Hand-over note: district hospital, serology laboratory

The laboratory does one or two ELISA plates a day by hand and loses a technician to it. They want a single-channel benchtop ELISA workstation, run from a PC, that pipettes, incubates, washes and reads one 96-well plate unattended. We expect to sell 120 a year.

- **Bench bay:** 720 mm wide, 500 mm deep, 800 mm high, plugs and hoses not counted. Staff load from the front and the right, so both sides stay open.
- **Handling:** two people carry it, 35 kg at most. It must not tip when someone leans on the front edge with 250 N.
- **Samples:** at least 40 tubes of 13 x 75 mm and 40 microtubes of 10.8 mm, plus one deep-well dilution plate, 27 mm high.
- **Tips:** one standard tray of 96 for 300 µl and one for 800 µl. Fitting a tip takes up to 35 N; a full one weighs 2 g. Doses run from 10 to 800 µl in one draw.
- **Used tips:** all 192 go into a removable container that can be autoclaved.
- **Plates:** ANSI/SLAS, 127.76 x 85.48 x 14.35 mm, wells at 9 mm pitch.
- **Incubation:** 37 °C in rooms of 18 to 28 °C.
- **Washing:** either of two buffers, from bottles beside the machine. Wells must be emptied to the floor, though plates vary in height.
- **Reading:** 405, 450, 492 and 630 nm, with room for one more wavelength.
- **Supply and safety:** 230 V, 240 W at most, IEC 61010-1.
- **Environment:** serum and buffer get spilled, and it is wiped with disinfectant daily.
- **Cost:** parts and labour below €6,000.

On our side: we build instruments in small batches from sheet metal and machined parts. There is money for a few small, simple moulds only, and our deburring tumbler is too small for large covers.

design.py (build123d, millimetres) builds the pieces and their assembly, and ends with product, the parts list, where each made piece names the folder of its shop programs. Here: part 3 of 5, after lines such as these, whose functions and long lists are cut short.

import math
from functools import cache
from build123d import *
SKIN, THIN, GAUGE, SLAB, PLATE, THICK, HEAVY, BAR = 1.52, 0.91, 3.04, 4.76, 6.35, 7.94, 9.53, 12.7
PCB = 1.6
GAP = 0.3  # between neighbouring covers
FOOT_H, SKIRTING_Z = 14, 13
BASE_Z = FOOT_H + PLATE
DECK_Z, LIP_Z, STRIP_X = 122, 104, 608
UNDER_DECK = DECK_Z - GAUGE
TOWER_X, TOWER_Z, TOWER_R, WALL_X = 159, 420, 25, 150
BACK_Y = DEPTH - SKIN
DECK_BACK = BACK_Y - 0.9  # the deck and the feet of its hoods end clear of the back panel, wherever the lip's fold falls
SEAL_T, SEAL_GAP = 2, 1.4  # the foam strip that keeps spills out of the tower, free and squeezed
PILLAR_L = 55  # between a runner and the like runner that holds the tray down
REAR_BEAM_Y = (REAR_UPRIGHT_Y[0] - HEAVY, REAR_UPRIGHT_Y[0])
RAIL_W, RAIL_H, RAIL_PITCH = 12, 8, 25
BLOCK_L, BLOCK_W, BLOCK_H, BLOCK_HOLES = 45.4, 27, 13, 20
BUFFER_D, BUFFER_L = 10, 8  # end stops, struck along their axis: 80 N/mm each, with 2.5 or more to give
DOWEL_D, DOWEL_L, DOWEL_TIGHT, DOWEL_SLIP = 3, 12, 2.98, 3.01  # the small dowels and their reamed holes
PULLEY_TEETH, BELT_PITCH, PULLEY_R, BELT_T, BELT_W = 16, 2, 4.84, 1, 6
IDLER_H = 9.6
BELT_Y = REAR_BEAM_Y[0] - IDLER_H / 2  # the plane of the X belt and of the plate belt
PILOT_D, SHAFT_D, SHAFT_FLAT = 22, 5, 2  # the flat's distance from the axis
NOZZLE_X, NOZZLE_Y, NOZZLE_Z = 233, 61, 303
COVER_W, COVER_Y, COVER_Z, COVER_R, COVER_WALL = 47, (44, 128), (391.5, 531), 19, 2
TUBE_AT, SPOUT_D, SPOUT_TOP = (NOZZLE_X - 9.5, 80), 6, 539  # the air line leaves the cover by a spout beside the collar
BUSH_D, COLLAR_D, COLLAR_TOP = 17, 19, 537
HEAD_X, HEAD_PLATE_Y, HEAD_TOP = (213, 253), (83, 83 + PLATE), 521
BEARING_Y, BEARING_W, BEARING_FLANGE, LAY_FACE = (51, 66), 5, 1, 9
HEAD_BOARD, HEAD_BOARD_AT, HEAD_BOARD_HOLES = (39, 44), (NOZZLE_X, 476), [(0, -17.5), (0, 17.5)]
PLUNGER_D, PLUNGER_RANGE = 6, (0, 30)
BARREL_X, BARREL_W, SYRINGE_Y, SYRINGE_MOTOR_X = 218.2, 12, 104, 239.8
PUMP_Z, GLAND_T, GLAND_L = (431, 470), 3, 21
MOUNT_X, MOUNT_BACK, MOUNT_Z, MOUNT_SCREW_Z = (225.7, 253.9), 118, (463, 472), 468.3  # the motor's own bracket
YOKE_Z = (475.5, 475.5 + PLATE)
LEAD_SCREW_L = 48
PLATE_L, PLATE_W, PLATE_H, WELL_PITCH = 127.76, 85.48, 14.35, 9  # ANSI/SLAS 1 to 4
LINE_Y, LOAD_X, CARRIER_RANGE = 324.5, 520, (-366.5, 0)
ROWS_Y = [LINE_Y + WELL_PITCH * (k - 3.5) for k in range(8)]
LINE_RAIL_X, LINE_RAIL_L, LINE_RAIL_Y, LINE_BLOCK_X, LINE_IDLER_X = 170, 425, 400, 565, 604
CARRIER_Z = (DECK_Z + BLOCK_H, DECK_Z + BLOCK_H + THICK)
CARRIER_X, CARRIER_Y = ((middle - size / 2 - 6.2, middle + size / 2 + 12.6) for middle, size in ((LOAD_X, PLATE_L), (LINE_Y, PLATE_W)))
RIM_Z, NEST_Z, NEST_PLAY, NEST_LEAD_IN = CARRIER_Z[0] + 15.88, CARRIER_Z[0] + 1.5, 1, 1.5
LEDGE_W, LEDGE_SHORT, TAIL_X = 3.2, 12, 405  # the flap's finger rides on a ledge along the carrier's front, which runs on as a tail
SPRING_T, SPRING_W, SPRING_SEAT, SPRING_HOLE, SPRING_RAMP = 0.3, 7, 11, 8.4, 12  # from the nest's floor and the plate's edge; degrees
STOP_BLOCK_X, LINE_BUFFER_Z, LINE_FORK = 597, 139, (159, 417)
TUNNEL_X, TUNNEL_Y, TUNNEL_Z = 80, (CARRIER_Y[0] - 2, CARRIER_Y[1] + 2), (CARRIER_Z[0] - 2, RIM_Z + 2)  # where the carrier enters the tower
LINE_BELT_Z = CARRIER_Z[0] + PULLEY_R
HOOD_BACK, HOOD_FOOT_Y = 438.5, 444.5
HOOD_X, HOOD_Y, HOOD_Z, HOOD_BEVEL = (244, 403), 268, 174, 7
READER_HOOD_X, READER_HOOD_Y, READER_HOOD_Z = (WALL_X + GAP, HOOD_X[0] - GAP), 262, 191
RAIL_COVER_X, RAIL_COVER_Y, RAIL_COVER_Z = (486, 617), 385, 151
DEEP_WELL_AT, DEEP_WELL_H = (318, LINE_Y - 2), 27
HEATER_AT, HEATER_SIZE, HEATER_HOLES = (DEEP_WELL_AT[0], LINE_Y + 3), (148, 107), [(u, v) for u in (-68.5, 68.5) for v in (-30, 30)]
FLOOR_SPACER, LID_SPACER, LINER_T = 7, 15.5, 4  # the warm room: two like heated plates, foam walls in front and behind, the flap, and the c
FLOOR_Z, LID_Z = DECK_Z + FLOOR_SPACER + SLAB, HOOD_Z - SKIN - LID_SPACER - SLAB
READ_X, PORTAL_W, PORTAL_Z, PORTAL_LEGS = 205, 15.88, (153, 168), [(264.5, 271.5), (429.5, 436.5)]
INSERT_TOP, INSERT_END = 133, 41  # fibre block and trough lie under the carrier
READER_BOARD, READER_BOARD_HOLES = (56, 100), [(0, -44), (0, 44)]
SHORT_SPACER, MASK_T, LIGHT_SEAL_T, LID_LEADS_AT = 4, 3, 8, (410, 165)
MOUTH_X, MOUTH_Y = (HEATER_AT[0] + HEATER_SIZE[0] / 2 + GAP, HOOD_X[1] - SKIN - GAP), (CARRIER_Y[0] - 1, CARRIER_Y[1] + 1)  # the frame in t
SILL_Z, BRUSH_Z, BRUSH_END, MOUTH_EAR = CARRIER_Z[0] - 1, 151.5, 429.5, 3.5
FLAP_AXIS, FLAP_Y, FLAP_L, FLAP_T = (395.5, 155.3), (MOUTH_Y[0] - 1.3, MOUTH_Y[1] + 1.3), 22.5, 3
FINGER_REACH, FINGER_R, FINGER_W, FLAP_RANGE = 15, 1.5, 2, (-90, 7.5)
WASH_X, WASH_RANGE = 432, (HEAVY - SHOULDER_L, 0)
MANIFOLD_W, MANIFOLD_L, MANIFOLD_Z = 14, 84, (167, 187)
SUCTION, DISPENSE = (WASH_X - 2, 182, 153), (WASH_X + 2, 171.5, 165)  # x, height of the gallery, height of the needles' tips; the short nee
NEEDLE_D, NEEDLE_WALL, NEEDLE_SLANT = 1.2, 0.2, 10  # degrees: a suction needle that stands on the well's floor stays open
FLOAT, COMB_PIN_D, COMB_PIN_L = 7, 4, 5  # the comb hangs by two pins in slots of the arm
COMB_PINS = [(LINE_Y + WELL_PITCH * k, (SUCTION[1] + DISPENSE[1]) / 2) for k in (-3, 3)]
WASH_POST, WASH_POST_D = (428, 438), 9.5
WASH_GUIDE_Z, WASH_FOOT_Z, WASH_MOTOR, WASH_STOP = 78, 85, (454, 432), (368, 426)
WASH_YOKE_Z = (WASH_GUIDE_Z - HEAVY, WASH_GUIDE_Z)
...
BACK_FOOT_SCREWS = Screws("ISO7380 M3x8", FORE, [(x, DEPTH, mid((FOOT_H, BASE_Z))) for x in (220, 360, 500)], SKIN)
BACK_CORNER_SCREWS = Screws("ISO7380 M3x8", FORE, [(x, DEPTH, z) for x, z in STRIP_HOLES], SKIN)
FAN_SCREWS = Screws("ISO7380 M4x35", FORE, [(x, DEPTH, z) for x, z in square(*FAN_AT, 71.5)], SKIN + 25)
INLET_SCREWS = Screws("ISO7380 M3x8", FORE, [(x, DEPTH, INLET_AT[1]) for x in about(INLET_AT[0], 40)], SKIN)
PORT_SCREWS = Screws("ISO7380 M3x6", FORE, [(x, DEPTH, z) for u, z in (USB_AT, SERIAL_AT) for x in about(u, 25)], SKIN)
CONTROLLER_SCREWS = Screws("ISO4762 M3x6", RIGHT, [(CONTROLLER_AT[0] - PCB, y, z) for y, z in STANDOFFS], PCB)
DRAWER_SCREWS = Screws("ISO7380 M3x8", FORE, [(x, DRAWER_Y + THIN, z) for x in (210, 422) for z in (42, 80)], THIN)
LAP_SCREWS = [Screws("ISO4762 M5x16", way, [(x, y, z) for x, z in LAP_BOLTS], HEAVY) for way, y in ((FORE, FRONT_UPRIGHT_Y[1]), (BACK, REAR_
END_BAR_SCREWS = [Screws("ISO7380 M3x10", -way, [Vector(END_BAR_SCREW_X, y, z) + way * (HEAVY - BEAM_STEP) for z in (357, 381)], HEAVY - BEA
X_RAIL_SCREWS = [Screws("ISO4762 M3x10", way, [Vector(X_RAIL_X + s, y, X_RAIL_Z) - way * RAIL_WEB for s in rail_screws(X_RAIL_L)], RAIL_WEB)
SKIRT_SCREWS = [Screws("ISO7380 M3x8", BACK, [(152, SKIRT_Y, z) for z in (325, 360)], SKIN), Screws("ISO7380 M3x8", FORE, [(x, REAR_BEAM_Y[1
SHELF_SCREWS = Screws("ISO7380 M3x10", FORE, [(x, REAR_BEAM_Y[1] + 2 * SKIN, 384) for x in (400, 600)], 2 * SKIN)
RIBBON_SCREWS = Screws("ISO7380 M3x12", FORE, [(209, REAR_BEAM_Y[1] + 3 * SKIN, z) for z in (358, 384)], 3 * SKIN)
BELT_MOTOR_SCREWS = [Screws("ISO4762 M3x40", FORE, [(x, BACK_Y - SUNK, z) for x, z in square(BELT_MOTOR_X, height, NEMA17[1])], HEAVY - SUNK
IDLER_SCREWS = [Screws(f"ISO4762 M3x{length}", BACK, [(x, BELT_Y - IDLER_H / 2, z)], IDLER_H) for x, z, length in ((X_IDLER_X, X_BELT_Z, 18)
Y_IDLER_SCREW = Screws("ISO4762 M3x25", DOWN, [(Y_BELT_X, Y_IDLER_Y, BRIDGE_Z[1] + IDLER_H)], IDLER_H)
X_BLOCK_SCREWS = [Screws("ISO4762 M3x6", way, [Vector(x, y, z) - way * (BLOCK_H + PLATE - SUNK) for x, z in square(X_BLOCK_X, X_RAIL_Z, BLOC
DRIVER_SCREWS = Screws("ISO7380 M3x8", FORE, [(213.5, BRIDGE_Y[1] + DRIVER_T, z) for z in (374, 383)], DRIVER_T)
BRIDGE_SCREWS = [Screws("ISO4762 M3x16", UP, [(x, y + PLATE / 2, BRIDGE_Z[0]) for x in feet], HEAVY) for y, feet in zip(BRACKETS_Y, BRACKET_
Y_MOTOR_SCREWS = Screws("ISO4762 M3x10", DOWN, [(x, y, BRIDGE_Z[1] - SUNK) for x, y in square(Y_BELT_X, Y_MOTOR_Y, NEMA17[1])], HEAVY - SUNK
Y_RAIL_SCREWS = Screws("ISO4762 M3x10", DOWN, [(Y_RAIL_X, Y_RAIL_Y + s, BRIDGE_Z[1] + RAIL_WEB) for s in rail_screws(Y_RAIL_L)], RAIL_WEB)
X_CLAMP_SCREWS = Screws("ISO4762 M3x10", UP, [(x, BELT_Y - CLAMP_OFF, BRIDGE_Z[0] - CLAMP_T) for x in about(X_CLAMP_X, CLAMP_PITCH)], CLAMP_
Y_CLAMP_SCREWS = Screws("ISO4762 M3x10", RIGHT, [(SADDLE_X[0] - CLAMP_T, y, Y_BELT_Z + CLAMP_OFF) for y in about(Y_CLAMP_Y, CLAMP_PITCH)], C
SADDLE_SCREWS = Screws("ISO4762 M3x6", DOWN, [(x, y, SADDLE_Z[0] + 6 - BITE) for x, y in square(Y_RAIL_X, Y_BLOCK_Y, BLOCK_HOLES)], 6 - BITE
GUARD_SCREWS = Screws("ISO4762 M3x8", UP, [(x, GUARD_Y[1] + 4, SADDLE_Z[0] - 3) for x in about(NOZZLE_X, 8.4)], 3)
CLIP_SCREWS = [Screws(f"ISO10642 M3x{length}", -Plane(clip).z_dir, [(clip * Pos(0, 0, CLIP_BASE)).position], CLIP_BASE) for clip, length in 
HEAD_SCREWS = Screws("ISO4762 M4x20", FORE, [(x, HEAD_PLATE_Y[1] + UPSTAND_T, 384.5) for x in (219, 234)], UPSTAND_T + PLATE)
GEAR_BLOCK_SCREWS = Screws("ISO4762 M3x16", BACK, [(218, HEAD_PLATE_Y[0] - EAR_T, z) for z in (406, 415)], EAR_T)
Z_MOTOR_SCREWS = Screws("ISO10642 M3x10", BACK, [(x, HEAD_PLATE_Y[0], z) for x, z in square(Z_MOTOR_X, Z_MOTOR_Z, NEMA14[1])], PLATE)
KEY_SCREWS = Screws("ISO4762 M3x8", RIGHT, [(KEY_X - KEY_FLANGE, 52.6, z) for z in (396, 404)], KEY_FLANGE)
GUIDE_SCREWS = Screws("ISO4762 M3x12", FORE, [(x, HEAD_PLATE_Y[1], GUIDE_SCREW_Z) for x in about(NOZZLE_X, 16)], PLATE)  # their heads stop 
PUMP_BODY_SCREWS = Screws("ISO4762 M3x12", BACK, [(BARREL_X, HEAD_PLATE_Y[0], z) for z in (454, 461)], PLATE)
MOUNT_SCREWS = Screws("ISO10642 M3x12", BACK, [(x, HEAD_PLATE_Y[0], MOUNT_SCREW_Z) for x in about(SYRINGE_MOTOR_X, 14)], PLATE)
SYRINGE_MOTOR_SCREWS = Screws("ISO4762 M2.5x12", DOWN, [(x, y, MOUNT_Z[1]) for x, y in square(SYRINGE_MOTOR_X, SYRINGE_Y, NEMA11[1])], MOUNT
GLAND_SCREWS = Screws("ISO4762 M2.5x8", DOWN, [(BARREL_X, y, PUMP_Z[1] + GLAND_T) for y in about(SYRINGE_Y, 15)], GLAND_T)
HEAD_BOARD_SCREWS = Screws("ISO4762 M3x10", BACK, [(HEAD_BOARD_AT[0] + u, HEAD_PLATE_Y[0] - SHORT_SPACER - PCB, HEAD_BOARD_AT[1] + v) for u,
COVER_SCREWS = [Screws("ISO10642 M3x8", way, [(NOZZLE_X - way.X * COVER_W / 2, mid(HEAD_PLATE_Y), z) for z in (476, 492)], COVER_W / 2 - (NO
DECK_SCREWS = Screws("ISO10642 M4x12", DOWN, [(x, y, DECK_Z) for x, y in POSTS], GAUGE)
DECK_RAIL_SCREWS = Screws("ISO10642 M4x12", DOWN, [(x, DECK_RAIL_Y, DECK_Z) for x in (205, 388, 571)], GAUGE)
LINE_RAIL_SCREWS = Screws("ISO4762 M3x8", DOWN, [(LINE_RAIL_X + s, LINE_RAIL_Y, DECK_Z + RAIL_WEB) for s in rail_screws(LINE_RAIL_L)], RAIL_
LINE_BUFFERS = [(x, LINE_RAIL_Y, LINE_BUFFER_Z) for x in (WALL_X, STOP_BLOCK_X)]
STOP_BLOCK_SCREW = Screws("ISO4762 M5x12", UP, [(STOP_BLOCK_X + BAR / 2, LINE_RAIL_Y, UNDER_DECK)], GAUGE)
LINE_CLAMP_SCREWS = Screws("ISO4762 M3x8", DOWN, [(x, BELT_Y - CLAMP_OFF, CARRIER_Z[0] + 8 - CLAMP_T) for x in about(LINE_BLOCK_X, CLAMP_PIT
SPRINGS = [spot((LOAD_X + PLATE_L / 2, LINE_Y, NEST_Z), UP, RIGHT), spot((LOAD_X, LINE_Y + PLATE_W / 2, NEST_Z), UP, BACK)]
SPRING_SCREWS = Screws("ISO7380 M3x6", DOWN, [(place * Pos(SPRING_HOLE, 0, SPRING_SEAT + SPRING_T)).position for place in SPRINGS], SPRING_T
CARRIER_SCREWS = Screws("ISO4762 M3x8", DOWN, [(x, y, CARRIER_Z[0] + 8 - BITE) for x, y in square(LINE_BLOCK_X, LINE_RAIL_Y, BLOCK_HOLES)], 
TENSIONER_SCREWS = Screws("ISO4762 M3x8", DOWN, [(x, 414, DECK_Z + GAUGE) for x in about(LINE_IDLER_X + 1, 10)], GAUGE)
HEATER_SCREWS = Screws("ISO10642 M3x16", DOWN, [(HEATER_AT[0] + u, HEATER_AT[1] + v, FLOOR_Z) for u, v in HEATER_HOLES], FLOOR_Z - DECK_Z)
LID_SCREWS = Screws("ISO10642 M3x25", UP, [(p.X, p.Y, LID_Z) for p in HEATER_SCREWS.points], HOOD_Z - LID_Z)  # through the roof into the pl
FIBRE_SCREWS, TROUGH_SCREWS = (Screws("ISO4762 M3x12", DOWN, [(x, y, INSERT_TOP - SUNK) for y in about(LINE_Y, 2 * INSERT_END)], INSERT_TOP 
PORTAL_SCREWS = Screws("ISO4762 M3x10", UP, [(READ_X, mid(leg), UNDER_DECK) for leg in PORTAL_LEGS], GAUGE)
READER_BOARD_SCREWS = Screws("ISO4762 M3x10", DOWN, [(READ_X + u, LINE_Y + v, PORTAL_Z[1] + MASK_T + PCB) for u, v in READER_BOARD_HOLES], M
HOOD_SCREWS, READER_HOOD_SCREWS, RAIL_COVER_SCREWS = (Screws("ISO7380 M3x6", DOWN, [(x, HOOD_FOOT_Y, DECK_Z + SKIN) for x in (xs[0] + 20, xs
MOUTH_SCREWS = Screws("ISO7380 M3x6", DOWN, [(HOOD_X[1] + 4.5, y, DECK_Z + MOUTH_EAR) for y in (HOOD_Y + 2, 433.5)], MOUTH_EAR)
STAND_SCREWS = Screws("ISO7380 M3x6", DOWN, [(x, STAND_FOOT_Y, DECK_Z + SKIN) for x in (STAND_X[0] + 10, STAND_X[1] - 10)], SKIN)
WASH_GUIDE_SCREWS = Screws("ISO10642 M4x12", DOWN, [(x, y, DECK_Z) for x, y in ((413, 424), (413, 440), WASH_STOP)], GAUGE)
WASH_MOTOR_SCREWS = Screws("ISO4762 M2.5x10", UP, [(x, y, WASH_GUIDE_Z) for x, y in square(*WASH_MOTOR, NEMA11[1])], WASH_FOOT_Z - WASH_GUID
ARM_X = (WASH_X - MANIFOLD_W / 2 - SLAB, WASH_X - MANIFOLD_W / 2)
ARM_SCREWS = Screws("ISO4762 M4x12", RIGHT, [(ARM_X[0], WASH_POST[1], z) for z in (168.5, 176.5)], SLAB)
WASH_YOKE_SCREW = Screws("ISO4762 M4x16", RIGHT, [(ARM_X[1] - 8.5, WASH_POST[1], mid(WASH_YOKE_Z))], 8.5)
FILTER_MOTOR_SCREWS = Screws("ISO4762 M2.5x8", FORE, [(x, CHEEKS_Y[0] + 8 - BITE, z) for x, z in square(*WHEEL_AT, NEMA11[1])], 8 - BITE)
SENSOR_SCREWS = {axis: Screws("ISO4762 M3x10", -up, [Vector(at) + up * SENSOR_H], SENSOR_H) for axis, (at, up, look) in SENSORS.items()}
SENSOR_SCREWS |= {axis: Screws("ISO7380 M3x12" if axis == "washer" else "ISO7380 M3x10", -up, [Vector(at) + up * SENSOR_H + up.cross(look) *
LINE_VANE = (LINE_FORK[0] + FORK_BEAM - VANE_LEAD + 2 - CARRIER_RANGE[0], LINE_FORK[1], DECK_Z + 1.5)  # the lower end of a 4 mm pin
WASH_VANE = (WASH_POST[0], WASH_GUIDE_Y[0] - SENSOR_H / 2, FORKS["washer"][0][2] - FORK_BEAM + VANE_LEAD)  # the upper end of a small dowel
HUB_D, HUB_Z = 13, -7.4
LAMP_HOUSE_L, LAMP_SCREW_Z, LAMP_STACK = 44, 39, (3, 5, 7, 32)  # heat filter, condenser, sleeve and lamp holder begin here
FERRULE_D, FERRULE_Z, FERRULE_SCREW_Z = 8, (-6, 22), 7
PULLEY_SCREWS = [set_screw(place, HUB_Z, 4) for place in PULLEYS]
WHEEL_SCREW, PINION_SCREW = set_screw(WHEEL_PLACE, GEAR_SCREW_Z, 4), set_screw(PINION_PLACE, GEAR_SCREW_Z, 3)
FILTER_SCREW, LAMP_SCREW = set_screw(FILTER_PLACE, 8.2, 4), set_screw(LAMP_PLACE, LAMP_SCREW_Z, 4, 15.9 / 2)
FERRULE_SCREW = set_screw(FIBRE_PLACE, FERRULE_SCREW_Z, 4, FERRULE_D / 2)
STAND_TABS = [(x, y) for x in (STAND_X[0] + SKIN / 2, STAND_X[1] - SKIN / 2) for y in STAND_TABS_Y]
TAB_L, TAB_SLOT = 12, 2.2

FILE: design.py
@cache
def make_gland():
    with BuildPart() as part:
        pad(plan(PUMP_Z[1]), rect(about(BARREL_X, BARREL_W), about(SYRINGE_Y, GLAND_L), 2), GLAND_T)
        holes([(BARREL_X, SYRINGE_Y, PUMP_Z[1] + GLAND_T)], DOWN, PLUNGER_D + 0.1, GLAND_T, through=True, ream=True, sink=PLUNGER_D + 0.7)
        clear(GLAND_SCREWS)
    return zeroed(part)


@cache
def make_plunger():
    with BuildPart() as part:
        turned([(0, -39), (PLUNGER_D - 0.8, -39), (PLUNGER_D, -38), (PLUNGER_D, 0), (3, 0), (3, 1.5), (4, 1.5), (4, 5.5), (3, 6), (0, 6)])
        thread((0, 0, 1.5), UP, 4, 4.5)
    return finished(part)


@cache
def make_plunger_yoke():  # it slides along the head plate, which keeps it from turning; its tail is the home sensor's vane
    (x0, x1), (y0, y1), (a, b), tail = (213, 247), (HEAD_PLATE_Y[1] + 0.2, 112), about(SYRINGE_MOTOR_X, 3), MOUNT_BACK + SENSOR_H - 1
    with BuildPart() as part:
        pad(plan(YOKE_Z[0]), [(x0, y0, 2), (x1, y0, 2), (x1, y1, 2), (b, y1, 3.3), (b, tail), (a, tail), (a, y1, 3.3), (x0, y1, 2)], PLATE)
        holes([(BARREL_X, SYRINGE_Y, YOKE_Z[1])], DOWN, 4, PLATE, through=True, tap=True)
        holes([(SYRINGE_MOTOR_X, SYRINGE_Y, YOKE_Z[1])], DOWN, 8, PLATE, through=True, tap=True, pitch=1)
    return zeroed(part)


@cache
def make_head_cover():
    (y0, y1), (z0, z1), w = COVER_Y, COVER_Z, COVER_WALL
    arch = lambda inset, foot: [(NOZZLE_X - COVER_W / 2 + inset, foot), (NOZZLE_X + COVER_W / 2 - inset, foot), (NOZZLE_X + COVER_W / 2 - inset, z1 - inset, COVER_R - inset), (NOZZLE_X - COVER_W / 2 + inset, z1 - inset, COVER_R - inset)]
    with BuildPart() as part:
        pad(front(y1), arch(0, z0), y1 - y0)
        fillet([e for f in part.faces().filter_by(Axis.Y) for e in f.edges() if e.center().Z > z0 + 1], 3)
        boss([(*TUBE_AT, SPOUT_TOP)], DOWN, SPOUT_D, 12)
        pad(front(y1 - w), arch(w, z0 - 1), y1 - y0 - 2 * w, CUT)
        for screws in COVER_SCREWS:  # ribs guide it down the head plate
            x = screws.points[0].X
            block((x + screws.way.X, x + screws.way.X * screws.grip), about(mid(HEAD_PLATE_Y) - 0.3, 6.4), (z0 + 40, 502))
        boss([(NOZZLE_X, NOZZLE_Y, z1)], DOWN, COLLAR_D + 0.8, 8, CUT)
        boss([(*TUBE_AT, SPOUT_TOP)], DOWN, SPOUT_D - 2.5, 14, CUT)
        for z in (*range(402, 460, 8), *range(486, 511, 8)):  # vents behind the motors and over them; the underside is open
            slot(front(y1), *[(x, z) for x in about(NOZZLE_X, 28)], 3.5, w)
        clear(*COVER_SCREWS)
    return zeroed(part)


# ================================================================ plate line
NEST_X, NEST_Y = ((middle - size / 2, middle + size / 2 + NEST_PLAY) for middle, size in ((LOAD_X, PLATE_L), (LINE_Y, PLATE_W)))  # the front left corner is the datum
NEST_R = 2.5


@cache
def make_plate_carrier():  # of black laminate, so that it leads no heat from the wells to the rail
    (x0, x1), (y0, y1), (z0, z1), tongue = CARRIER_X, CARRIER_Y, CARRIER_Z, about(LINE_BLOCK_X, 17)
    left, right = WALL_X + BUFFER_L - CARRIER_RANGE[0], STOP_BLOCK_X - BUFFER_L - CARRIER_RANGE[1]  # the faces that strike the buffers
    back, tip, ledge, short = BELT_Y - BELT_W / 2 - 0.8, BELT_Y + BELT_W / 2 + 0.4, y0 + LEDGE_W, x1 - LEDGE_SHORT
    with BuildPart() as part:
        pad(plan(z0), [(TAIL_X, y0, 1), (short, y0), (short, ledge, 2.2), (x1, ledge, 3), (x1, y1, 3), (right, y1, 4), (right, back, 2), (tongue[1], back, 4), (tongue[1], tip), (tongue[0], tip), (tongue[0], back, 4), (left, back, 2), (left, y1, 4), (x0, y1, 3), (x0, ledge, 4), (TAIL_X, ledge, 1)], RIM_Z - z0)
        for xs, ys in ((CARRIER_X, (y1, tip)), ((TAIL_X, x1), (y0, ledge)), ((TAIL_X, x0), CARRIER_Y)):
            block(xs, ys, (z1, RIM_Z), CUT)
        pad(plan(NEST_Z), rect(NEST_X, NEST_Y, NEST_R), RIM_Z - NEST_Z, CUT)
        pad(plan(RIM_Z - NEST_LEAD_IN), rect(NEST_X, NEST_Y, NEST_R), NEST_LEAD_IN, CUT, taper=-45)
        pad(plan(z0), rect(about(LOAD_X, 118), about(LINE_Y, 77), 4), NEST_Z - z0, CUT)  # light and heat pass here
        block(about(LOAD_X - 28, 32), CARRIER_Y, (z1, RIM_Z), CUT)  # for finger and thumb
        for place in SPRINGS:
            pad(Plane(place), rect((-5, 4.2), about(0, SPRING_W + 0.4), NEST_R), RIM_Z - NEST_Z, CUT)
            pad(Plane(place).offset(SPRING_SEAT), rect((0, 13), about(0, SPRING_W + 0.4)), RIM_Z - NEST_Z, CUT)
        holes([(x + u, y + v, RIM_Z) for x, u in zip(NEST_X, (1, -1)) for y, v in zip(NEST_Y, (1, -1))], DOWN, 4, RIM_Z - z0, through=True)  # room for the plate's corners down to R1.6, ANSI/SLAS 1
        counterbore(CARRIER_SCREWS, THICK)
        counterbore(LINE_CLAMP_SCREWS, THICK)
        tapped(SPRING_SCREWS)
        holes([(*LINE_VANE[:2], z1)], DOWN, 3.98, THICK, through=True, ream=True)
    return zeroed(part)


@cache
def make_plate_spring():  # its ramp leads the plate down, and its nose, drawn 0.5 into it, pushes it into the datum corner with 3 N
    top, nose = SPRING_SEAT + SPRING_T, (-0.6, 2.4)
    knee = nose[0] + (top - nose[1]) * math.tan(math.radians(SPRING_RAMP))
    toe = Vector(nose) + Vector(2.2, 0).rotate(Axis.Z, -60)
    with BuildPart() as part:
        fold(front(SPRING_W / 2), [(SPRING_HOLE + 3.8, top), (knee, top, 4 * SPRING_T), (*nose, 4 * SPRING_T), (toe.X, toe.Y)], SPRING_T, SPRING_W)
        holes([(SPRING_HOLE, 0, top)], DOWN, CLEARANCE[3], SPRING_T, through=True)
    return finished(part)


@cache
def make_stop_block():
    with BuildPart() as part:
        block((STOP_BLOCK_X, STOP_BLOCK_X + BAR), about(LINE_RAIL_Y, BAR), (DECK_Z, LINE_BUFFER_Z + 7))
        holes(LINE_BUFFERS[1:], RIGHT, 4, BAR, through=True, tap=True)
        tapped(STOP_BLOCK_SCREW)
    return zeroed(part)

@cache
def make_tensioner():
    y = REAR_BEAM_Y[0] + GAUGE
    with BuildPart() as part:
        fold(side(LINE_IDLER_X - 9), [(409, DECK_Z), (y, DECK_Z), (y, 147)], GAUGE, 20)
        slot(front(y), (LINE_IDLER_X - 2, LINE_BELT_Z), (LINE_IDLER_X + 3, LINE_BELT_Z), CLEARANCE[3], GAUGE)
        clear(TENSIONER_SCREWS)
    return zeroed(part)


def hood(xs, y, top):
    """Front wall with two tabs, roof, and back wall with a foot."""
    fold(side(xs[0]), [(DECK_BACK, DECK_Z + SKIN), (HOOD_BACK, DECK_Z + SKIN), (HOOD_BACK, top), (y, top), (y, DECK_Z)], SKIN, xs[1] - xs[0])
    for x in (xs[0] + 25, xs[1] - 25):
        block(about(x, TAB_L), (y, y + SKIN), (UNDER_DECK, DECK_Z))


BELT_PASS_Z = 147.5  # over the carrier's arm and its belt


@cache
def make_incubator_hood():
    end, crest, shoulder = HOOD_X[1], HOOD_X[1] - HOOD_BEVEL, HOOD_Z - 2 * SKIN - 0.4
    with BuildPart() as part:
        hood(HOOD_X, HOOD_Y, HOOD_Z)
        pad(front(HOOD_BACK), [(crest - 2, HOOD_Z), (crest - 2, shoulder), (crest + HOOD_Z - shoulder, shoulder), (end, HOOD_Z - HOOD_BEVEL), (end, HOOD_Z)], HOOD_BACK - HOOD_Y, CUT)
        fold(front(HOOD_BACK - 3 * SKIN), [(end, FLAP_AXIS[1] + FLAP_T + 1.2), (end, HOOD_Z - HOOD_BEVEL), (crest, HOOD_Z), (crest - 10, HOOD_Z)], SKIN, HOOD_BACK - HOOD_Y - 6 * SKIN)
        clear(HOOD_SCREWS)
        clear(LID_SCREWS, skip=SLAB + LID_SPACER)
    return zeroed(part)


@cache
def make_reader_hood():
    end, y, top = READER_HOOD_X[1], READER_HOOD_Y, READER_HOOD_Z
    near, far, shoulder = y + SKIN + 0.4, HOOD_BACK - SKIN - 0.4, top - 2 * SKIN - 0.4
    with BuildPart() as part:
        hood(READER_HOOD_X, y, top)
        block((end - 2 * SKIN, end), (y + 2 * SKIN, HOOD_BACK - 2 * SKIN), (top - SKIN, top), CUT)
        fold(front(far - 2 * SKIN), [(end, top - 8), (end, top), (end - 10, top)], SKIN, far - near - 4 * SKIN)
        pad(side(end - SKIN), [(near, shoulder), (near, DECK_Z + GAP), (HOOD_Y + SKIN, DECK_Z + GAP), (HOOD_Y + SKIN, HOOD_Z - SKIN), (far, HOOD_Z - SKIN), (far, shoulder)], SKIN)
        clear(READER_HOOD_SCREWS)
    return zeroed(part)


FLAP_PINS = [((FLAP_AXIS[0], y, FLAP_AXIS[1]), way) for y, way in ((FLAP_Y[0] - 3.5, BACK), (FLAP_Y[1] + 3.5, FORE))]  # the outer end of each, and the way in


@cache
def make_mouth_frame():  # it fills the hood's mouth: the flap shuts the plate's window, a brush that of rail and belt
    (x0, x1), (a, b), (x, z), (near, far) = MOUTH_X, MOUTH_Y, FLAP_AXIS, (FLAP_Y[0] - GAP, FLAP_Y[1] + GAP)
    y0, y1, top, room, foot = HOOD_Y + SKIN + GAP, HOOD_BACK - SKIN - GAP, HOOD_Z - SKIN - GAP, FLAP_T + 0.35, z - FLAP_L - 0.5
    lift, bevel = math.radians(FLAP_RANGE[1]), HOOD_BEVEL - 1
    with BuildPart() as part:
        pad(side(x0), [(y0, DECK_Z), (y1, DECK_Z), (y1, top, SKIN), (y0, top, SKIN)], x1 - x0)
        pad(front(y1), [(x1 - bevel, top), (x1, top - bevel), (x1, top)], y1 - y0, CUT)
        pad(side(x0), [(a, SILL_Z), (b, SILL_Z), (b, DECK_Z), (BRUSH_END, DECK_Z), (BRUSH_END, BRUSH_Z), (b, BRUSH_Z), (b, z + 2.2), (a, z + 2.2)], x1 - x0, CUT)
        pad(front(far), [(x, foot), (x1, foot), (x1, z + FLAP_T / math.cos(lift) + (x1 - x) * math.tan(lift)), (x, z + room)], far - near, CUT)  # the flap lies on sill and jamb
        boss([(x, near, z)], BACK, 2 * room, far - near, CUT)
        block((x - 2, x1), (FLAP_PINS[1][0][1], FLAP_PINS[1][0][1] + DOWEL_L + 3), about(z, 4), CUT)  # the rear pin goes in from here
        for p, ys in zip(MOUTH_SCREWS.points, ((y0, a), (BRUSH_END, y1))):
            block((x1, p.X), ys, (DECK_Z, p.Z))
            boss([p], DOWN, 8, MOUTH_EAR)
        for at, way in FLAP_PINS:
            holes([at], way, DOWEL_D + 0.1, 3.5, through=True)
        clear(MOUTH_SCREWS)
    return zeroed(part)


@cache
def make_flap():  # drawn open. The carrier pushes it up, its finger keeps it off the wells, and it falls shut behind the carrier
    (x, z), (y0, y1) = FLAP_AXIS, FLAP_Y
    nose, side_y = (x + FINGER_REACH, CARRIER_Z[1] + FINGER_R), CARRIER_Y[0] + 0.1
    with BuildPart() as part:
        boss([(x, y0, z)], BACK, 2 * FLAP_T, y1 - y0)
        block((x, x + FLAP_L), FLAP_Y, (z, z + FLAP_T))
        pad(front(side_y + FINGER_W), [(nose[0] - 5.5, z), (nose[0] - FINGER_R + 0.2, nose[1]), (nose[0] + FINGER_R - 0.2, nose[1]), (nose[0] + 4, z)], FINGER_W)
        boss([(nose[0], side_y, nose[1])], BACK, 2 * FINGER_R, FINGER_W)
        for y, way in zip(FLAP_Y, (BACK, FORE)):
            holes([(x, y, z)], way, DOWEL_D + 0.3, DOWEL_L - 3, flat=True)
    return zeroed(part)


@cache
def make_liner(foot, top, rear=False):  # a side wall of the warm room
    xs = about(HEATER_AT[0], HEATER_SIZE[0])
    with BuildPart() as part:
        pad(front(LINER_T), rect(xs, (foot, top)), LINER_T)
        if rear:  # room for the lid's leads, and for the brush as it is swept in
            pad(front(LINER_T), rect((xs[0] - 5, xs[0] + 18), about(LID_Z + SLAB + 2.5, 4), 1), LINER_T, CUT)
            pad(front(LINER_T), [(xs[1] - 22, foot), (xs[1], foot), (xs[1], BELT_PASS_Z)], LINER_T, CUT)
    return zeroed(part)


def make_front_liner():
    return make_liner(DECK_Z + GAP, HOOD_Z - 2 * SKIN)


def make_rear_liner():  # it ends over the carrier's arm
    return make_liner(CARRIER_Z[1] + 1, HOOD_Z - SKIN, rear=True)


@cache
def make_light_seal():  # it lines the reader hood's end wall: a second baffle behind the flap
    x, near, far, top = READER_HOOD_X[1] - SKIN - LIGHT_SEAL_T, READER_HOOD_Y + SKIN, HOOD_BACK - SKIN, READER_HOOD_Z - SKIN
    (a, b), c = TUNNEL_Y, BELT_Y + BELT_W
    with BuildPart() as part:
        pad(side(x), [(near, DECK_Z), (a, DECK_Z), (a, LID_Z), (b, LID_Z), (b, BELT_PASS_Z), (c, BELT_PASS_Z), (c, DECK_Z), (far, DECK_Z), (far, top, SKIN), (near, top, SKIN)], LIGHT_SEAL_T)
        slot(side(x), LID_LEADS_AT, (LID_LEADS_AT[0], BELT_PASS_Z - 5), 4.5, LIGHT_SEAL_T)  # open below: the hood lifts off over the lid's leads
    return zeroed(part)


@cache
def make_rail_cover():
    with BuildPart() as part:
        fold(side(RAIL_COVER_X[0]), [(DECK_BACK, DECK_Z + SKIN), (HOOD_BACK, DECK_Z + SKIN), (HOOD_BACK, RAIL_COVER_Z), (RAIL_COVER_Y, RAIL_COVER_Z)], SKIN, RAIL_COVER_X[1] - RAIL_COVER_X[0])
        clear(RAIL_COVER_SCREWS)
    return zeroed(part)


@cache
def make_plate_nest():
    x, y = DEEP_WELL_AT
    with BuildPart() as part:
        pad(plan(HOOD_Z), rect(about(x, 146), about(y, 96), 3), SLAB)
        pad(plan(HOOD_Z), rect(about(x, PLATE_L + 0.6), about(y, PLATE_W + 0.6), 2), SLAB, CUT)  # ANSI/SLAS 1 footprint
        tapped(LID_SCREWS, through=SLAB)
    return zeroed(part)


@cache
def make_insulation():
    with BuildPart() as part:
        pad(plan(0), rect(about(0, 126), about(0, HEATER_SIZE[1]), 3), 10)
    return finished(part)


@cache
def make_heater_plate():  # floor and lid of the incubator; z = 0 faces the microplate
    with BuildPart() as part:
        pad(plan(-SLAB), rect(*(about(0, size) for size in HEATER_SIZE), 4), SLAB)
        holes([(u, v, 0) for u, v in HEATER_HOLES], DOWN, CLEARANCE[3], SLAB, through=True, sink=HEADS["ISO10642"][3][0])
    return finished(part)


@cache
def make_fibre_block():
    with BuildPart() as part:
        pad(plan(DECK_Z), rect(about(READ_X, PORTAL_W), about(LINE_Y, 2 * INSERT_END + 10), 2), INSERT_TOP - DECK_Z)
        holes([(READ_X, y, INSERT_TOP) for y in ROWS_Y], DOWN, 5.1, 2.5, flat=True)
        holes([(READ_X, y, INSERT_TOP) for y in ROWS_Y], DOWN, 4, INSERT_TOP - DECK_Z, through=True)
        counterbore(FIBRE_SCREWS, INSERT_TOP - DECK_Z)
    return zeroed(part)


@cache
def make_reader_portal():
    (a, b), (c, d) = PORTAL_LEGS
    with BuildPart() as part:
        pad(side(READ_X - PORTAL_W / 2), [(a, DECK_Z), (b, DECK_Z), (b, PORTAL_Z[0], 4), (c, PORTAL_Z[0], 4), (c, DECK_Z), (d, DECK_Z), (d, PORTAL_Z[1], 2), (a, PORTAL_Z[1], 2)], PORTAL_W)
        holes([(READ_X, y, PORTAL_Z[0]) for y in ROWS_Y], UP, 6.1, 2.5)  # a collecting lens over each well
        holes([(READ_X, y, PORTAL_Z[1]) for y in ROWS_Y], DOWN, 4.5, PORTAL_Z[1] - PORTAL_Z[0], through=True)
        tapped(PORTAL_SCREWS, READER_BOARD_SCREWS)
    return zeroed(part)


@cache
def make_diode_mask():  # the reader board lies on it
    with BuildPart() as part:
        pad(plan(PORTAL_Z[1]), rect(about(READ_X, 12), about(LINE_Y, READER_BOARD[1] - 2), 2), MASK_T)
        for y in ROWS_Y:
            pad(plan(PORTAL_Z[1]), rect(about(READ_X, 8), about(y, 5.6), 0.5), MASK_T, CUT)
        clear(READER_BOARD_SCREWS, skip=PCB)
    return zeroed(part)


@cache
def make_fibre_socket():  # the bundle's ferrule plugs into it, and comes out again when the deck is lifted
    d, length = 14.5, 12
    with BuildPart() as part:
        turned([(0, -7.5), (10.6, -7.5), (12, -6.8), (12, -2), (10.6, -2), (10.6, 0), (d - 1, 0), (d, 0.5), (d, length - 0.5), (d - 1, length), (0, length)])
        thread((0, 0, -2), DOWN, 12, 5.5, 1)
        holes([(0, 0, length)], DOWN, FERRULE_D + 0.1, length - FERRULE_Z[0], flat=True)
        holes([(0, 0, -7.5)], UP, 6.5, 7.5 + FERRULE_Z[0], through=True)
        holes([(d / 2, 0, FERRULE_SCREW_Z)], LEFT, 3, 3.6, through=True, tap=True)
    return finished(part)


@cache
def make_optics_cheek():
    (x, z), y = WHEEL_AT, CHEEKS_Y[0] + THICK
    with BuildPart() as part:
        pad(front(y), [(x - 18, BASE_Z), (x + 34, BASE_Z), (x + 34, CHEEK_TOP, 8), (x - 18, CHEEK_TOP, 8)], THICK)
        boss([(x, y, z)], FORE, PILOT_D + 0.1, THICK, CUT)
        holes([(x + FILTER_R, y, z)], FORE, 12, THICK, through=True, tap=True, pitch=1)
        holes([(x, y - THICK / 2, CHEEK_TOP)], DOWN, 3, 5, tap=True)
        counterbore(FILTER_MOTOR_SCREWS, THICK)
        tapped(CHEEK_SCREWS[0])
    return zeroed(part)


FILTER_PLACES = [(FILTER_R * math.cos(k * math.pi / 3), FILTER_R * math.sin(k * math.pi / 3), 0) for k in range(6)]


@cache
def make_filter_wheel():
    with BuildPart() as part:
        turned([(0, 0), (WHEEL_D - 1, 0), (WHEEL_D, 0.5), (WHEEL_D, 4.5), (WHEEL_D - 1, 5), (HUB_D, 5), (HUB_D, 11.3), (0, 11.3)])
        holes([(0, 0, 11.3)], DOWN, SHAFT_D + 0.02, 11.3, through=True, ream=True, sink=5.6)
        holes(FILTER_PLACES[:1], UP, FILTER_D + 0.1, FILTER_T, flat=True)  # 405 nm needs no grey glass
        holes(FILTER_PLACES[1:], UP, FILTER_D + 0.1, FILTER_T + GREY_T, flat=True)
        holes(FILTER_PLACES, UP, 10, 5, through=True)
        holes([(0, CHEEK_TOP + SENSOR_EYE - WHEEL_AT[1], 0)], UP, 3, 5, through=True)  # home mark
        holes([(HUB_D / 2, 0, 8.2)], LEFT, 3, HUB_D / 2 - 1.8, through=True, tap=True)
    return finished(part)


@cache
def make_lamp_house():
    fins = [p for z in range(6, 31, 6) for p in ((25, z), (20, z), (20, z + 3), (25, z + 3))]
    with BuildPart() as part:
        turned([(0, -7.5), (10.6, -7.5), (12, -6.8), (12, -2), (10.6, -2), (10.6, 0), (24, 0), (25, 0.5), *fins, (25, LAMP_HOUSE_L - 0.5), (24, LAMP_HOUSE_L), (0, LAMP_HOUSE_L)])
        thread((0, 0, -2), DOWN, 12, 5.5, 1)
        holes([(0, 0, LAMP_HOUSE_L)], DOWN, 16, LAMP_HOUSE_L - LAMP_STACK[0], flat=True, sink=16.8)
        holes([(0, 0, -7.5)], UP, 8.5, 7.5 + LAMP_STACK[0], through=True)
        holes([(12.5, 0, LAMP_SCREW_Z)], LEFT, 3, 5, through=True, tap=True)
    return finished(part)


@cache
def make_lamp_sleeve():  # with the lamp's holder, it shuts in condenser and heat filter
    length = LAMP_STACK[3] - LAMP_STACK[2]
    with BuildPart() as part:
        turned([(0, 0), (15.2, 0), (15.8, 0.3), (15.8, length - 0.3), (15.2, length), (0, length)])
        holes([(0, 0, length)], DOWN, 13.5, length, through=True)
    return finished(part)


# ================================================================ washer
@cache
def make_manifold():  # the needles are bonded in with their tips standing on a flat gauge
    ends = about(LINE_Y, MANIFOLD_L)
    with BuildPart() as part:
        block(about(WASH_X, MANIFOLD_W), ends, MANIFOLD_Z)
        for x, z, tip in (SUCTION, DISPENSE):
            for y, way in zip(ends, (BACK, FORE)):
                holes([(x, y, z)], way, 5, 6.5, tap=True)
                holes([(x, y, z)], way, 4.2, MANIFOLD_L / 2, through=True)
            holes([(x, y, MANIFOLD_Z[0]) for y in ROWS_Y], UP, NEEDLE_D + 0.05, z - MANIFOLD_Z[0] - 1, through=True)
        holes([(ARM_X[1], y, z) for y, z in COMB_PINS], RIGHT, 3, MANIFOLD_W, through=True, tap=True)
    return zeroed(part)


@cache
def make_needle(length, slant=0):
    with BuildPart() as part:
        turned([(NEEDLE_D - 2 * NEEDLE_WALL, 0), (NEEDLE_D, 0), (NEEDLE_D, length), (NEEDLE_D - 2 * NEEDLE_WALL, length)])
        if slant:
            split(bisect_by=Plane((-NEEDLE_D / 2, 0, 0), z_dir=UP.rotate(Axis.Y, -slant)))
    return finished(part)


def make_suction_needle():
    return make_needle(SUCTION[1] - 2 - SUCTION[2], NEEDLE_SLANT)


def make_dispense_needle():
    return make_needle(DISPENSE[1] - 2 - DISPENSE[2])


ARM_FOOT = 158
ARM_SOLE, ARM_RAMP_Y, ARM_THROAT = 170, (385, 395), 172  # its underside: low where it lands on the carrier's rim, high over the plate belt


@cache
def make_washer_arm():  # the comb levels itself on the well floors under its own 0.3 N; before its float runs out, the arm lands on the carrier's rim
    (near, far), top, nose, play = about(WASH_POST[1], 12), MANIFOLD_Z[1] + 1.5, COMB_PINS[0][0] - 6, 0.1
    with BuildPart() as part:
        pad(side(ARM_X[0]), [(nose, ARM_SOLE, 2), (ARM_RAMP_Y[0], ARM_SOLE, 4), (ARM_RAMP_Y[1], ARM_THROAT, 4), (near, ARM_THROAT, 4), (near, ARM_FOOT, 2), (far, ARM_FOOT, 2), (far, top, 2), (nose, top, 2)], SLAB)
        for y, z in COMB_PINS:
            slot(side(ARM_X[0]), (y, z + play), (y, z + FLOAT - play), COMB_PIN_D + 2 * play, SLAB)
        clear(ARM_SCREWS)
        dowel_holes([(ARM_X[0], WASH_POST[1], z) for z in ARM_DOWELS_Z], RIGHT, DOWEL_SLIP, SLAB)
    return zeroed(part)


POST_FLATS = [(ARM_X[1] - WASH_POST[0], z) for z in (0, ARM_FOOT - 0.5 - WASH_GUIDE_Z)]  # x of the flats for yoke and arm, and where the yoke's ends and the arm's starts; they clock the wash head


@cache
def make_washer_post():
    foot, top, d, (flat, low), (_, high) = -HEAVY, MANIFOLD_Z[1] - WASH_GUIDE_Z, WASH_POST_D - 0.04, *POST_FLATS
    with BuildPart() as part:
        turned([(0, foot), (d - 1, foot), (d, foot + 0.5), (d, top - 0.5), (d - 1, top), (0, top)])
        for zs in ((foot, low), (high, top)):
            block((-d, flat), about(0, d), zs, CUT)
        holes([(flat, 0, p.Z - WASH_GUIDE_Z) for p in ARM_SCREWS.points + WASH_YOKE_SCREW.points], RIGHT, 4, 8, through=True, tap=True)
        dowel_holes([(flat, 0, z - WASH_GUIDE_Z) for z in ARM_DOWELS_Z], RIGHT, DOWEL_TIGHT, 8)
    return finished(part)


@cache
def make_post_collar():  # sealed to the deck, it keeps spills out of the post's hole
    with BuildPart() as part:
        turned([(0, -2.5), (GROMMET_D - 0.9, -2.5), (GROMMET_D - 0.3, -2.2), (GROMMET_D - 0.3, 0), (POST_COLLAR_D, 0), (POST_COLLAR_D, POST_COLLAR_H - 1), (POST_COLLAR_D - 2, POST_COLLAR_H), (0, POST_COLLAR_H)])
        holes([(0, 0, -2.5)], UP, WASH_POST_D + 0.5, POST_COLLAR_H + 2.5, through=True)
    return finished(part)


@cache
def make_washer_guide():
    (y0, y1), left = WASH_GUIDE_Y, WASH_STOP[0] - 8
    with BuildPart() as part:
        pad(plan(WASH_GUIDE_Z), [(left, y0), (438, y0), (438, y1), (407, y1), (407, y0 + 17, 8.5), (left, y0 + 17)], UNDER_DECK - WASH_GUIDE_Z)
        block((438, 470), WASH_GUIDE_Y, (WASH_GUIDE_Z, WASH_FOOT_Z))
        boss([(*WASH_MOTOR, WASH_GUIDE_Z)], UP, PILOT_D + 0.1, WASH_FOOT_Z - WASH_GUIDE_Z, CUT)
        holes([(*WASH_POST, UNDER_DECK)], DOWN, WASH_POST_D + 0.03, UNDER_DECK - WASH_GUIDE_Z, through=True, ream=True, sink=WASH_POST_D + 1)
        holes([(*WASH_STOP, WASH_GUIDE_Z)], UP, 5, 11, tap=True)
        clear(WASH_MOTOR_SCREWS)
        tapped(WASH_GUIDE_SCREWS, SENSOR_SCREWS["washer"])
    return zeroed(part)


@cache
def make_washer_yoke():  # its slot on the guide pin, 61 from the post, lets the furthest needle swing 0.1 each way
    (x, y), (z0, z1), seat_x, lug, (near, far), r = WASH_MOTOR, WASH_YOKE_Z, ARM_X[1], WASH_YOKE_SCREW.points[0].X, about(WASH_STOP[1], 12), 2.1
    toward_post = (Vector(WASH_POST) - Vector(WASH_STOP)).normalized() * 0.5
    with BuildPart() as part:
        pad(plan(z0), [(WASH_STOP[0] - 7, near, 3), (421, near, 3), (421, 411, 2), (435, 411, 2), (435, y - 8, 3), (x + 8, y - 8, 3), (x + 8, y + 8, 3), (435, y + 8, 2),
                       (435, far, r), (seat_x, far, r), (seat_x, 444, 1), (lug, 444, 1), (lug, far, r), (WASH_STOP[0] - 7, far, 3)], HEAVY)
        slot(plan(z0), Vector(WASH_STOP) - toward_post, Vector(WASH_STOP) + toward_post, 6.05, HEAVY)
        holes([(x, y, z1)], DOWN, 8, HEAVY, through=True, tap=True, pitch=1)
        dowel_holes([(*WASH_VANE[:2], z1)], DOWN, DOWEL_TIGHT, HEAVY)
        clear(WASH_YOKE_SCREW)
    return zeroed(part)


@cache
def make_priming_trough():
    with BuildPart() as part:
        pad(plan(DECK_Z), rect(about(WASH_X, PORTAL_W), about(LINE_Y, 2 * INSERT_END + 10), 2), INSERT_TOP - DECK_Z)
        pad(plan(TROUGH_FLOOR_Z), rect(about(WASH_X, 11), about(LINE_Y, 72), 4), INSERT_TOP - DECK_Z, CUT)
        holes([(WASH_X, LINE_Y, TROUGH_FLOOR_Z)], DOWN, 8, TROUGH_FLOOR_Z - DECK_Z, through=True, tap=True, pitch=1)  # the drain
        counterbore(TROUGH_SCREWS, INSERT_TOP - DECK_Z)
    return zeroed(part)


# ================================================================ deck furniture
@cache
def make_tip_stand():
    (x0, x1), (y0, y1), edge = STAND_X, STAND_Y, 2 * SKIN + GAP
    with BuildPart() as part:
        fold(front(y1 - edge), [(x1, DECK_Z), (x1, STAND_Z), (x0, STAND_Z), (x0, DECK_Z)], SKIN, y1 - y0 - 2 * edge)
        fold(side(x0 + edge), [(y1, DECK_Z), (y1, STAND_Z), (y0, STAND_Z), (y0, DECK_Z)], SKIN, x1 - x0 - 2 * edge)
        for ys in ((y0, y0 + SKIN), (y1 - SKIN, y1)):  # the end walls cover the corners
            block(STAND_X, ys, (DECK_Z, STAND_Z - edge))
        for x, y in STAND_TABS:
            block(about(x, SKIN), about(y, TAB_L), (UNDER_DECK, DECK_Z))
        for x, foot in ((x0, [(x0, DECK_Z + 8), (x0, DECK_Z), (x0 + 15, DECK_Z)]), (x1, [(x1 - 15, DECK_Z), (x1, DECK_Z), (x1, DECK_Z + 8)])):  # hold it down while a tip is stripped
            block(about(x, 2 * SKIN), about(STAND_FOOT_Y, TAB_L + 4), (DECK_Z, DECK_Z + 4), CUT)
            fold(front(STAND_FOOT_Y + TAB_L / 2), foot, SKIN, TAB_L)
        top = plan(STAND_Z - SKIN)
        for y in TIP_TRAYS_Y:
            pad(top, rect(about(STAND_MID, 113.8), about(y, 77.8), 2), SKIN, CUT)
        boss([(KEYHOLE_X[0], KEYHOLE_Y, STAND_Z)], DOWN, 12, SKIN, CUT)  # a used tip goes in here, moves under the slot and is stripped
        slot(top, *[(x, KEYHOLE_Y) for x in KEYHOLE_X], 6.8, SKIN)
        clear(STAND_SCREWS)
    return zeroed(part)


RACK_W, RACK_FOOT_W, RACK_R = 24, 18.4, 2.4
RACK_FLANGE = (LANE_PITCH - STUD_NECK - 0.4, RACK_L - 6)  # it slides in from the front, under the studs' heads


def rack_body(inset, past=0):
    """The stepped, drafted tub of a rack, inset from its outside."""
    with BuildPart() as tub:
        pad(plan(inset), rect(about(0, RACK_FOOT_W - 2 * inset), about(0, RACK_L - 2 * inset), RACK_R - inset), RACK_STEP, taper=-DRAFT)
        fillet(tub.faces().sort_by(Axis.Z)[0].edges(), 1.7 - inset)
        pad(plan(RACK_STEP + inset), rect(about(0, RACK_W - 2 * inset), about(0, RACK_L + 1 - 2 * inset), RACK_R - inset), RACK_H - RACK_STEP - inset + past, taper=-DRAFT)
    return tub.part


def rack_hollow():
    """Three ribs on its floor place two holders, or one insert."""
    end, between = HOLDER_L + 2.8, about(0, 4.4)
    with BuildPart() as hollow:
        add(rack_body(RACK_WALL, 1))
        for ys in ((-RACK_L / 2, -end), between, (end, RACK_L / 2)):
            pad(plan(RACK_WALL), rect(about(0, 1.2), ys), 3, CUT, taper=1)
        pad(plan(RACK_WALL), rect(about(0, GATE_WELL_D + 1), between), GATE_WELL_DEPTH, CUT, taper=1)  # the floor keeps its thickness over the gate's well
    return hollow.part


def gate_well():
    """The sprue's vestige stays in it, clear of what the piece stands on."""
    Cone(GATE_WELL_D / 2, GATE_WELL_D / 2 - GATE_WELL_DEPTH, GATE_WELL_DEPTH, align=(Align.CENTER, Align.CENTER, Align.MIN), mode=CUT)


@cache
def make_rack():
    with BuildPart() as part:
        add(rack_body(0))
        pad(plan(0), rect(*(about(0, size) for size in RACK_FLANGE), 3), RACK_WALL)
        add(rack_hollow(), mode=CUT)
        gate_well()
    return finished(part)


def holder_body():
    with BuildPart() as body:
        pad(plan(0), rect(about(0, HOLDER_W), about(0, HOLDER_L), 1.2), HOLDER_H, taper=-DRAFT)
    return body.part


def holder_cells(past=0):
    """Six square cells for 13 mm tubes."""
    with BuildPart() as cells:
        for k in range(6):
            pad(plan(1.4), rect(about(0, 13.2), about(TUBE_PITCH * (k - 2.5), 13.2), 1), HOLDER_H - 1.4 + past, taper=-DRAFT)
        fillet(cells.edges().group_by(Axis.Z)[0], 0.5)
    return cells.part


@cache
def make_tube_holder():
    with BuildPart() as part:
        add(holder_body())
        add(holder_cells(1), mode=CUT)
        gate_well()
    return finished(part)


def insert_body(inset, past=0):
    with BuildPart() as body:
        pad(plan(-past), rect(about(0, HOLDER_W - 2 * inset), about(0, 2 * HOLDER_L + 5 - 2 * inset), 3.2 - inset), HOLDER_H - inset + past, taper=DRAFT)
    return body.part


INSERT_HOLES, INSERT_WALL = [(0, TUBE_PITCH * (k - 5.5), HOLDER_H) for k in range(12)], 1.2


def insert_hollow():
    with BuildPart() as hollow:
        add(insert_body(INSERT_WALL, 1))
        boss(INSERT_HOLES, DOWN, 11.1, INSERT_WALL + 1)
    return hollow.part


@cache
def make_vial_insert():  # twelve 10.8 mm microtubes hang in it by their rims
    with BuildPart() as part:
        add(insert_body(0))
        add(insert_hollow(), mode=CUT)
    return finished(part)

# ================================================================ boards
def bare_board(size, mounts):
    pad(plan(0), rect(about(0, size[0]), about(0, size[1])), PCB)
    boss([(u, v, 0) for u, v in mounts], UP, 3.2, PCB, CUT)


@cache
def make_controller():
    with BuildPart() as part:
        bare_board(CONTROLLER, CONTROLLER_HOLES)
    return finished(part)


@cache
def make_head_board():
    with BuildPart() as part:
        bare_board(HEAD_BOARD, HEAD_BOARD_HOLES)
    return finished(part)


@cache
def make_reader_board():
    with BuildPart() as part:
        bare_board(READER_BOARD, READER_BOARD_HOLES)
    return finished(part)


# ================================================================ bought parts, to their catalogue sizes
@cache
def make_screw(standard):
    kind, size = standard.split(" M")
    d, length = (float(v) for v in size.split("x"))
    head, high = HEADS.get(kind, {}).get(d, (d, 0))
    crown = {
        "ISO4762": [(d, 0), (head, 0), (head, 0.9 * high), (head - 0.2 * high, high), (0, high)],
        "ISO7380": [(d, 0), (head, 0), (head, 0.15 * high), (0.85 * head, 0.55 * high), (0.5 * head, high), (0, high)],
        "ISO10642": [(d, -high), (head, 0), (0, 0)],
        "ISO4026": [(d, 0), (0, 0)],
    }[kind]
    top, key = crown[-1][1], {"ISO4762": SOCKET[d], "ISO4026": d / 2}.get(kind, SOCKET[d] - 0.5)
    with BuildPart() as part:
        turned([(0, -length), (0.76 * d, -length), (d, 0.12 * d - length), *crown])
        hexagon(top - 0.4 * d, key, d, CUT)
    return part.part


def screws(standard):
    return [place * make_screw(standard) for place in Screws.stock[standard]]


@cache
def make_nut(d, flats, height, pitch=None, collar=0):
    with BuildPart() as part:
        hexagon(0, flats, height)
        boss([(0, 0, 0)], UP, flats - 0.3, height + collar)
        holes([(0, 0, 0)], UP, d, height + collar, through=True, tap=True, pitch=pitch)
    return finished(part)


@cache
def make_ring(bore, d, length):
    """Spacers, washers, standoffs, bearing rings and, without a bore, discs and pins."""
    with BuildPart() as part:
        turned([(bore, 0), (d, 0), (d, length), (bore, length)])
    return part.part


@cache
def make_clinch_nut():
    with BuildPart() as part:
        turned([(3, -0.9), (4.2, -0.9), (4.2, 0), (6.3, 0), (6.3, 1.5), (3, 1.5)])
    return part.part


@cache
def make_o_ring():
    with BuildPart() as part:
        Torus((PLUNGER_D + 1.5) / 2, 0.75)
    return part.part


@cache
def make_foot():
    with BuildPart() as part:
        turned([(11, 0), (22, 0, 2), (26, FOOT_H), (5.3, FOOT_H), (5.3, FOOT_H - 6), (11, FOOT_H - 6)])
    return part.part


@cache
def make_rail(length):  # MGN12: along x from its end, standing on z = 0
    w = RAIL_W / 2
    with BuildPart() as part:
        pad(side(0), [(-w, 0), (w, 0), (w, 4.5), (w - 1, 5.5), (w, 6.5), (w, RAIL_H), (-w, RAIL_H), (-w, 6.5), (1 - w, 5.5), (-w, 4.5)], length)
        boss([(x, 0, 0) for x in rail_holes(length)], UP, 3.5, RAIL_H, CUT)
        boss([(x, 0, RAIL_WEB) for x in rail_holes(length)], UP, 6, RAIL_H, CUT)
    return part.part


@cache
def make_rail_block():  # MGN12H, about the middle of the rail's seat
    w, h = RAIL_W / 2 + 0.03, RAIL_H + 0.03
    with BuildPart() as part:
        block(about(0, 32.4), about(0, BLOCK_W), (3, BLOCK_H))
        block(about(0, BLOCK_L), about(0, BLOCK_W - 0.6), (3, BLOCK_H - 0.5))  # end caps and wipers
        pad(side(-BLOCK_L), [(-w, 0), (w, 0), (w, 4.5), (w - 1, 5.5), (w, 6.5), (w, h), (-w, h), (-w, 6.5), (1 - w, 5.5), (-w, 4.5)], 2 * BLOCK_L, CUT)
        holes([(x, y, BLOCK_H) for x, y in square(0, 0, BLOCK_HOLES)], DOWN, 3, 3.5, tap=True)
    return finished(part)


@cache
def make_buffer():
    with BuildPart() as part:
        turned([(0, -6), (4, -6), (4, 0), (BUFFER_D, 0), (BUFFER_D, BUFFER_L, 1), (0, BUFFER_L)])
        thread((0, 0, 0), DOWN, 4, 6)
    return finished(part)


@cache
def make_flanged_ring():  # the outer ring of an F685; its flange lies on z = 0
    with BuildPart() as part:
        turned([(6.96, 0), (12.5, 0), (12.5, BEARING_FLANGE), (11, BEARING_FLANGE), (11, BEARING_W), (6.96, BEARING_W)])
    return part.part


@cache
def make_pillar():
    with BuildPart() as part:
        hexagon(0, 5.5, PILLAR_L)
        holes([(0, 0, 0)], UP, 3, 8, tap=True)
        holes([(0, 0, PILLAR_L)], DOWN, 3, 8, tap=True)
    return finished(part)


@cache
def make_wall_seal():
    with BuildPart() as part:
        block((0, 3), (0, BACK_Y - 15.2), (0, SEAL_T))
    return part.part


@cache
def make_stepper(frame, length, socket=False):
    """The case of a stepper: its face on z = 0, the shaft up."""
    size, pitch, screw, depth = frame
    corners = lambda c: [p for s in (1, -1) for p in ((s * size / 2, s * (c - size / 2)), (s * size / 2, s * (size / 2 - c)), (s * (size / 2 - c), s * size / 2), (s * (c - size / 2), s * size / 2))]
    with BuildPart() as part:
        pad(plan(-length), corners(size / 7), length)
        for z in (-length, -8):
            pad(plan(z), corners(size / 16), 8)
        boss([(0, 0, 0)], UP, PILOT_D, 2)
        if socket:
            block((size / 2, size / 2 + 5), about(0, 16), (-length + 1, -length + 8))
        boss([(0, 0, 3 - length)], UP, SHAFT_D + 0.06, length, CUT)
        boss([(0, 0, 8 - length)], UP, size / 2 + 0.6, length - 16, CUT)
        holes([(x, y, 0) for x, y in square(0, 0, pitch)], DOWN, screw, depth, tap=True)
    return finished(part)


@cache
def make_rotor(frame, length, shaft):
    with BuildPart() as part:
        d = frame[0] / 2
        turned([(0, 3.1 - length), (SHAFT_D, 3.1 - length), (SHAFT_D, 8.1 - length), (d, 8.1 - length), (d, -8.1), (SHAFT_D, -8.1), (SHAFT_D, shaft - 0.3), (SHAFT_D - 0.6, shaft), (0, shaft)])
        if shaft < LEAD_SCREW_L:  # a lead screw has no flat; its helix is left off
            block((SHAFT_FLAT, SHAFT_D), about(0, SHAFT_D), (3, shaft), CUT)
    return part.part


@cache
def make_lead_nut():
    with BuildPart() as part:
        hexagon(-3.5, 10, 3.5)
        boss([(0, 0, 0)], UP, 8, 4.5)
        boss([(0, 0, -5)], UP, SHAFT_D + 0.06, 10, CUT)
        thread((0, 0, 0), UP, 8, 4.5, 1)
    return finished(part)


def toothed_wheel():
    """16 teeth of 2 mm pitch between two flanges, about the middle of the belt."""
    turned([(0, -4.3), (HUB_D, -4.3), (HUB_D, -3.6), (2 * PULLEY_R, -3.6), (2 * PULLEY_R, 3.6), (HUB_D, 3.6), (HUB_D, 4.3), (0, 4.3)])
    with Locations((0, 0, 0)), PolarLocations(PULLEY_R - 0.2, PULLEY_TEETH):
        Cylinder(0.55, 7.2, mode=CUT)


@cache
def make_pulley():
    with BuildPart() as part:
        toothed_wheel()
        boss([(0, 0, -10.5)], UP, HUB_D, 6.2)
        boss([(0, 0, -11)], UP, SHAFT_D, 16, CUT)
        holes([(HUB_D / 2, 0, HUB_Z)], LEFT, 3, 5, through=True, tap=True)
    return finished(part)


@cache
def make_idler():
    with BuildPart() as part:
        toothed_wheel()
        boss([(0, 0, -5)], UP, 5.06, 10, CUT)
    return part.part


@cache
def make_idler_sleeve():  # the inner rings of the idler's two bearings
    h = IDLER_H / 2
    with BuildPart() as part:
        turned([(3.1, -h), (7, -h), (7, 0.4 - h), (5, 0.4 - h), (5, h - 0.4), (7, h - 0.4), (7, h), (3.1, h)])
    return part.part


@cache
def make_belt(centres):  # from the pulley's axis along x; its teeth are left off
    with BuildPart() as part:
        with BuildSketch(plan(-BELT_W / 2)), Locations((centres / 2, 0)):
            SlotCenterToCenter(centres, 2 * (PULLEY_R + BELT_T))
            SlotCenterToCenter(centres, 2 * PULLEY_R, mode=CUT)
        extrude(amount=BELT_W)
    return part.part


@cache
def make_sensor():  # it looks along x
    with BuildPart() as part:
        block((-4, SENSOR_L - 4), about(0, SENSOR_W), (0, SENSOR_H))
        boss([(0, 0, 0)], UP, 3.2, SENSOR_H, CUT)
        boss([(SENSOR_L - 4, y, SENSOR_EYE) for y in about(0, 3.6)], LEFT, 2.6, 0.6, CUT)
    return part.part
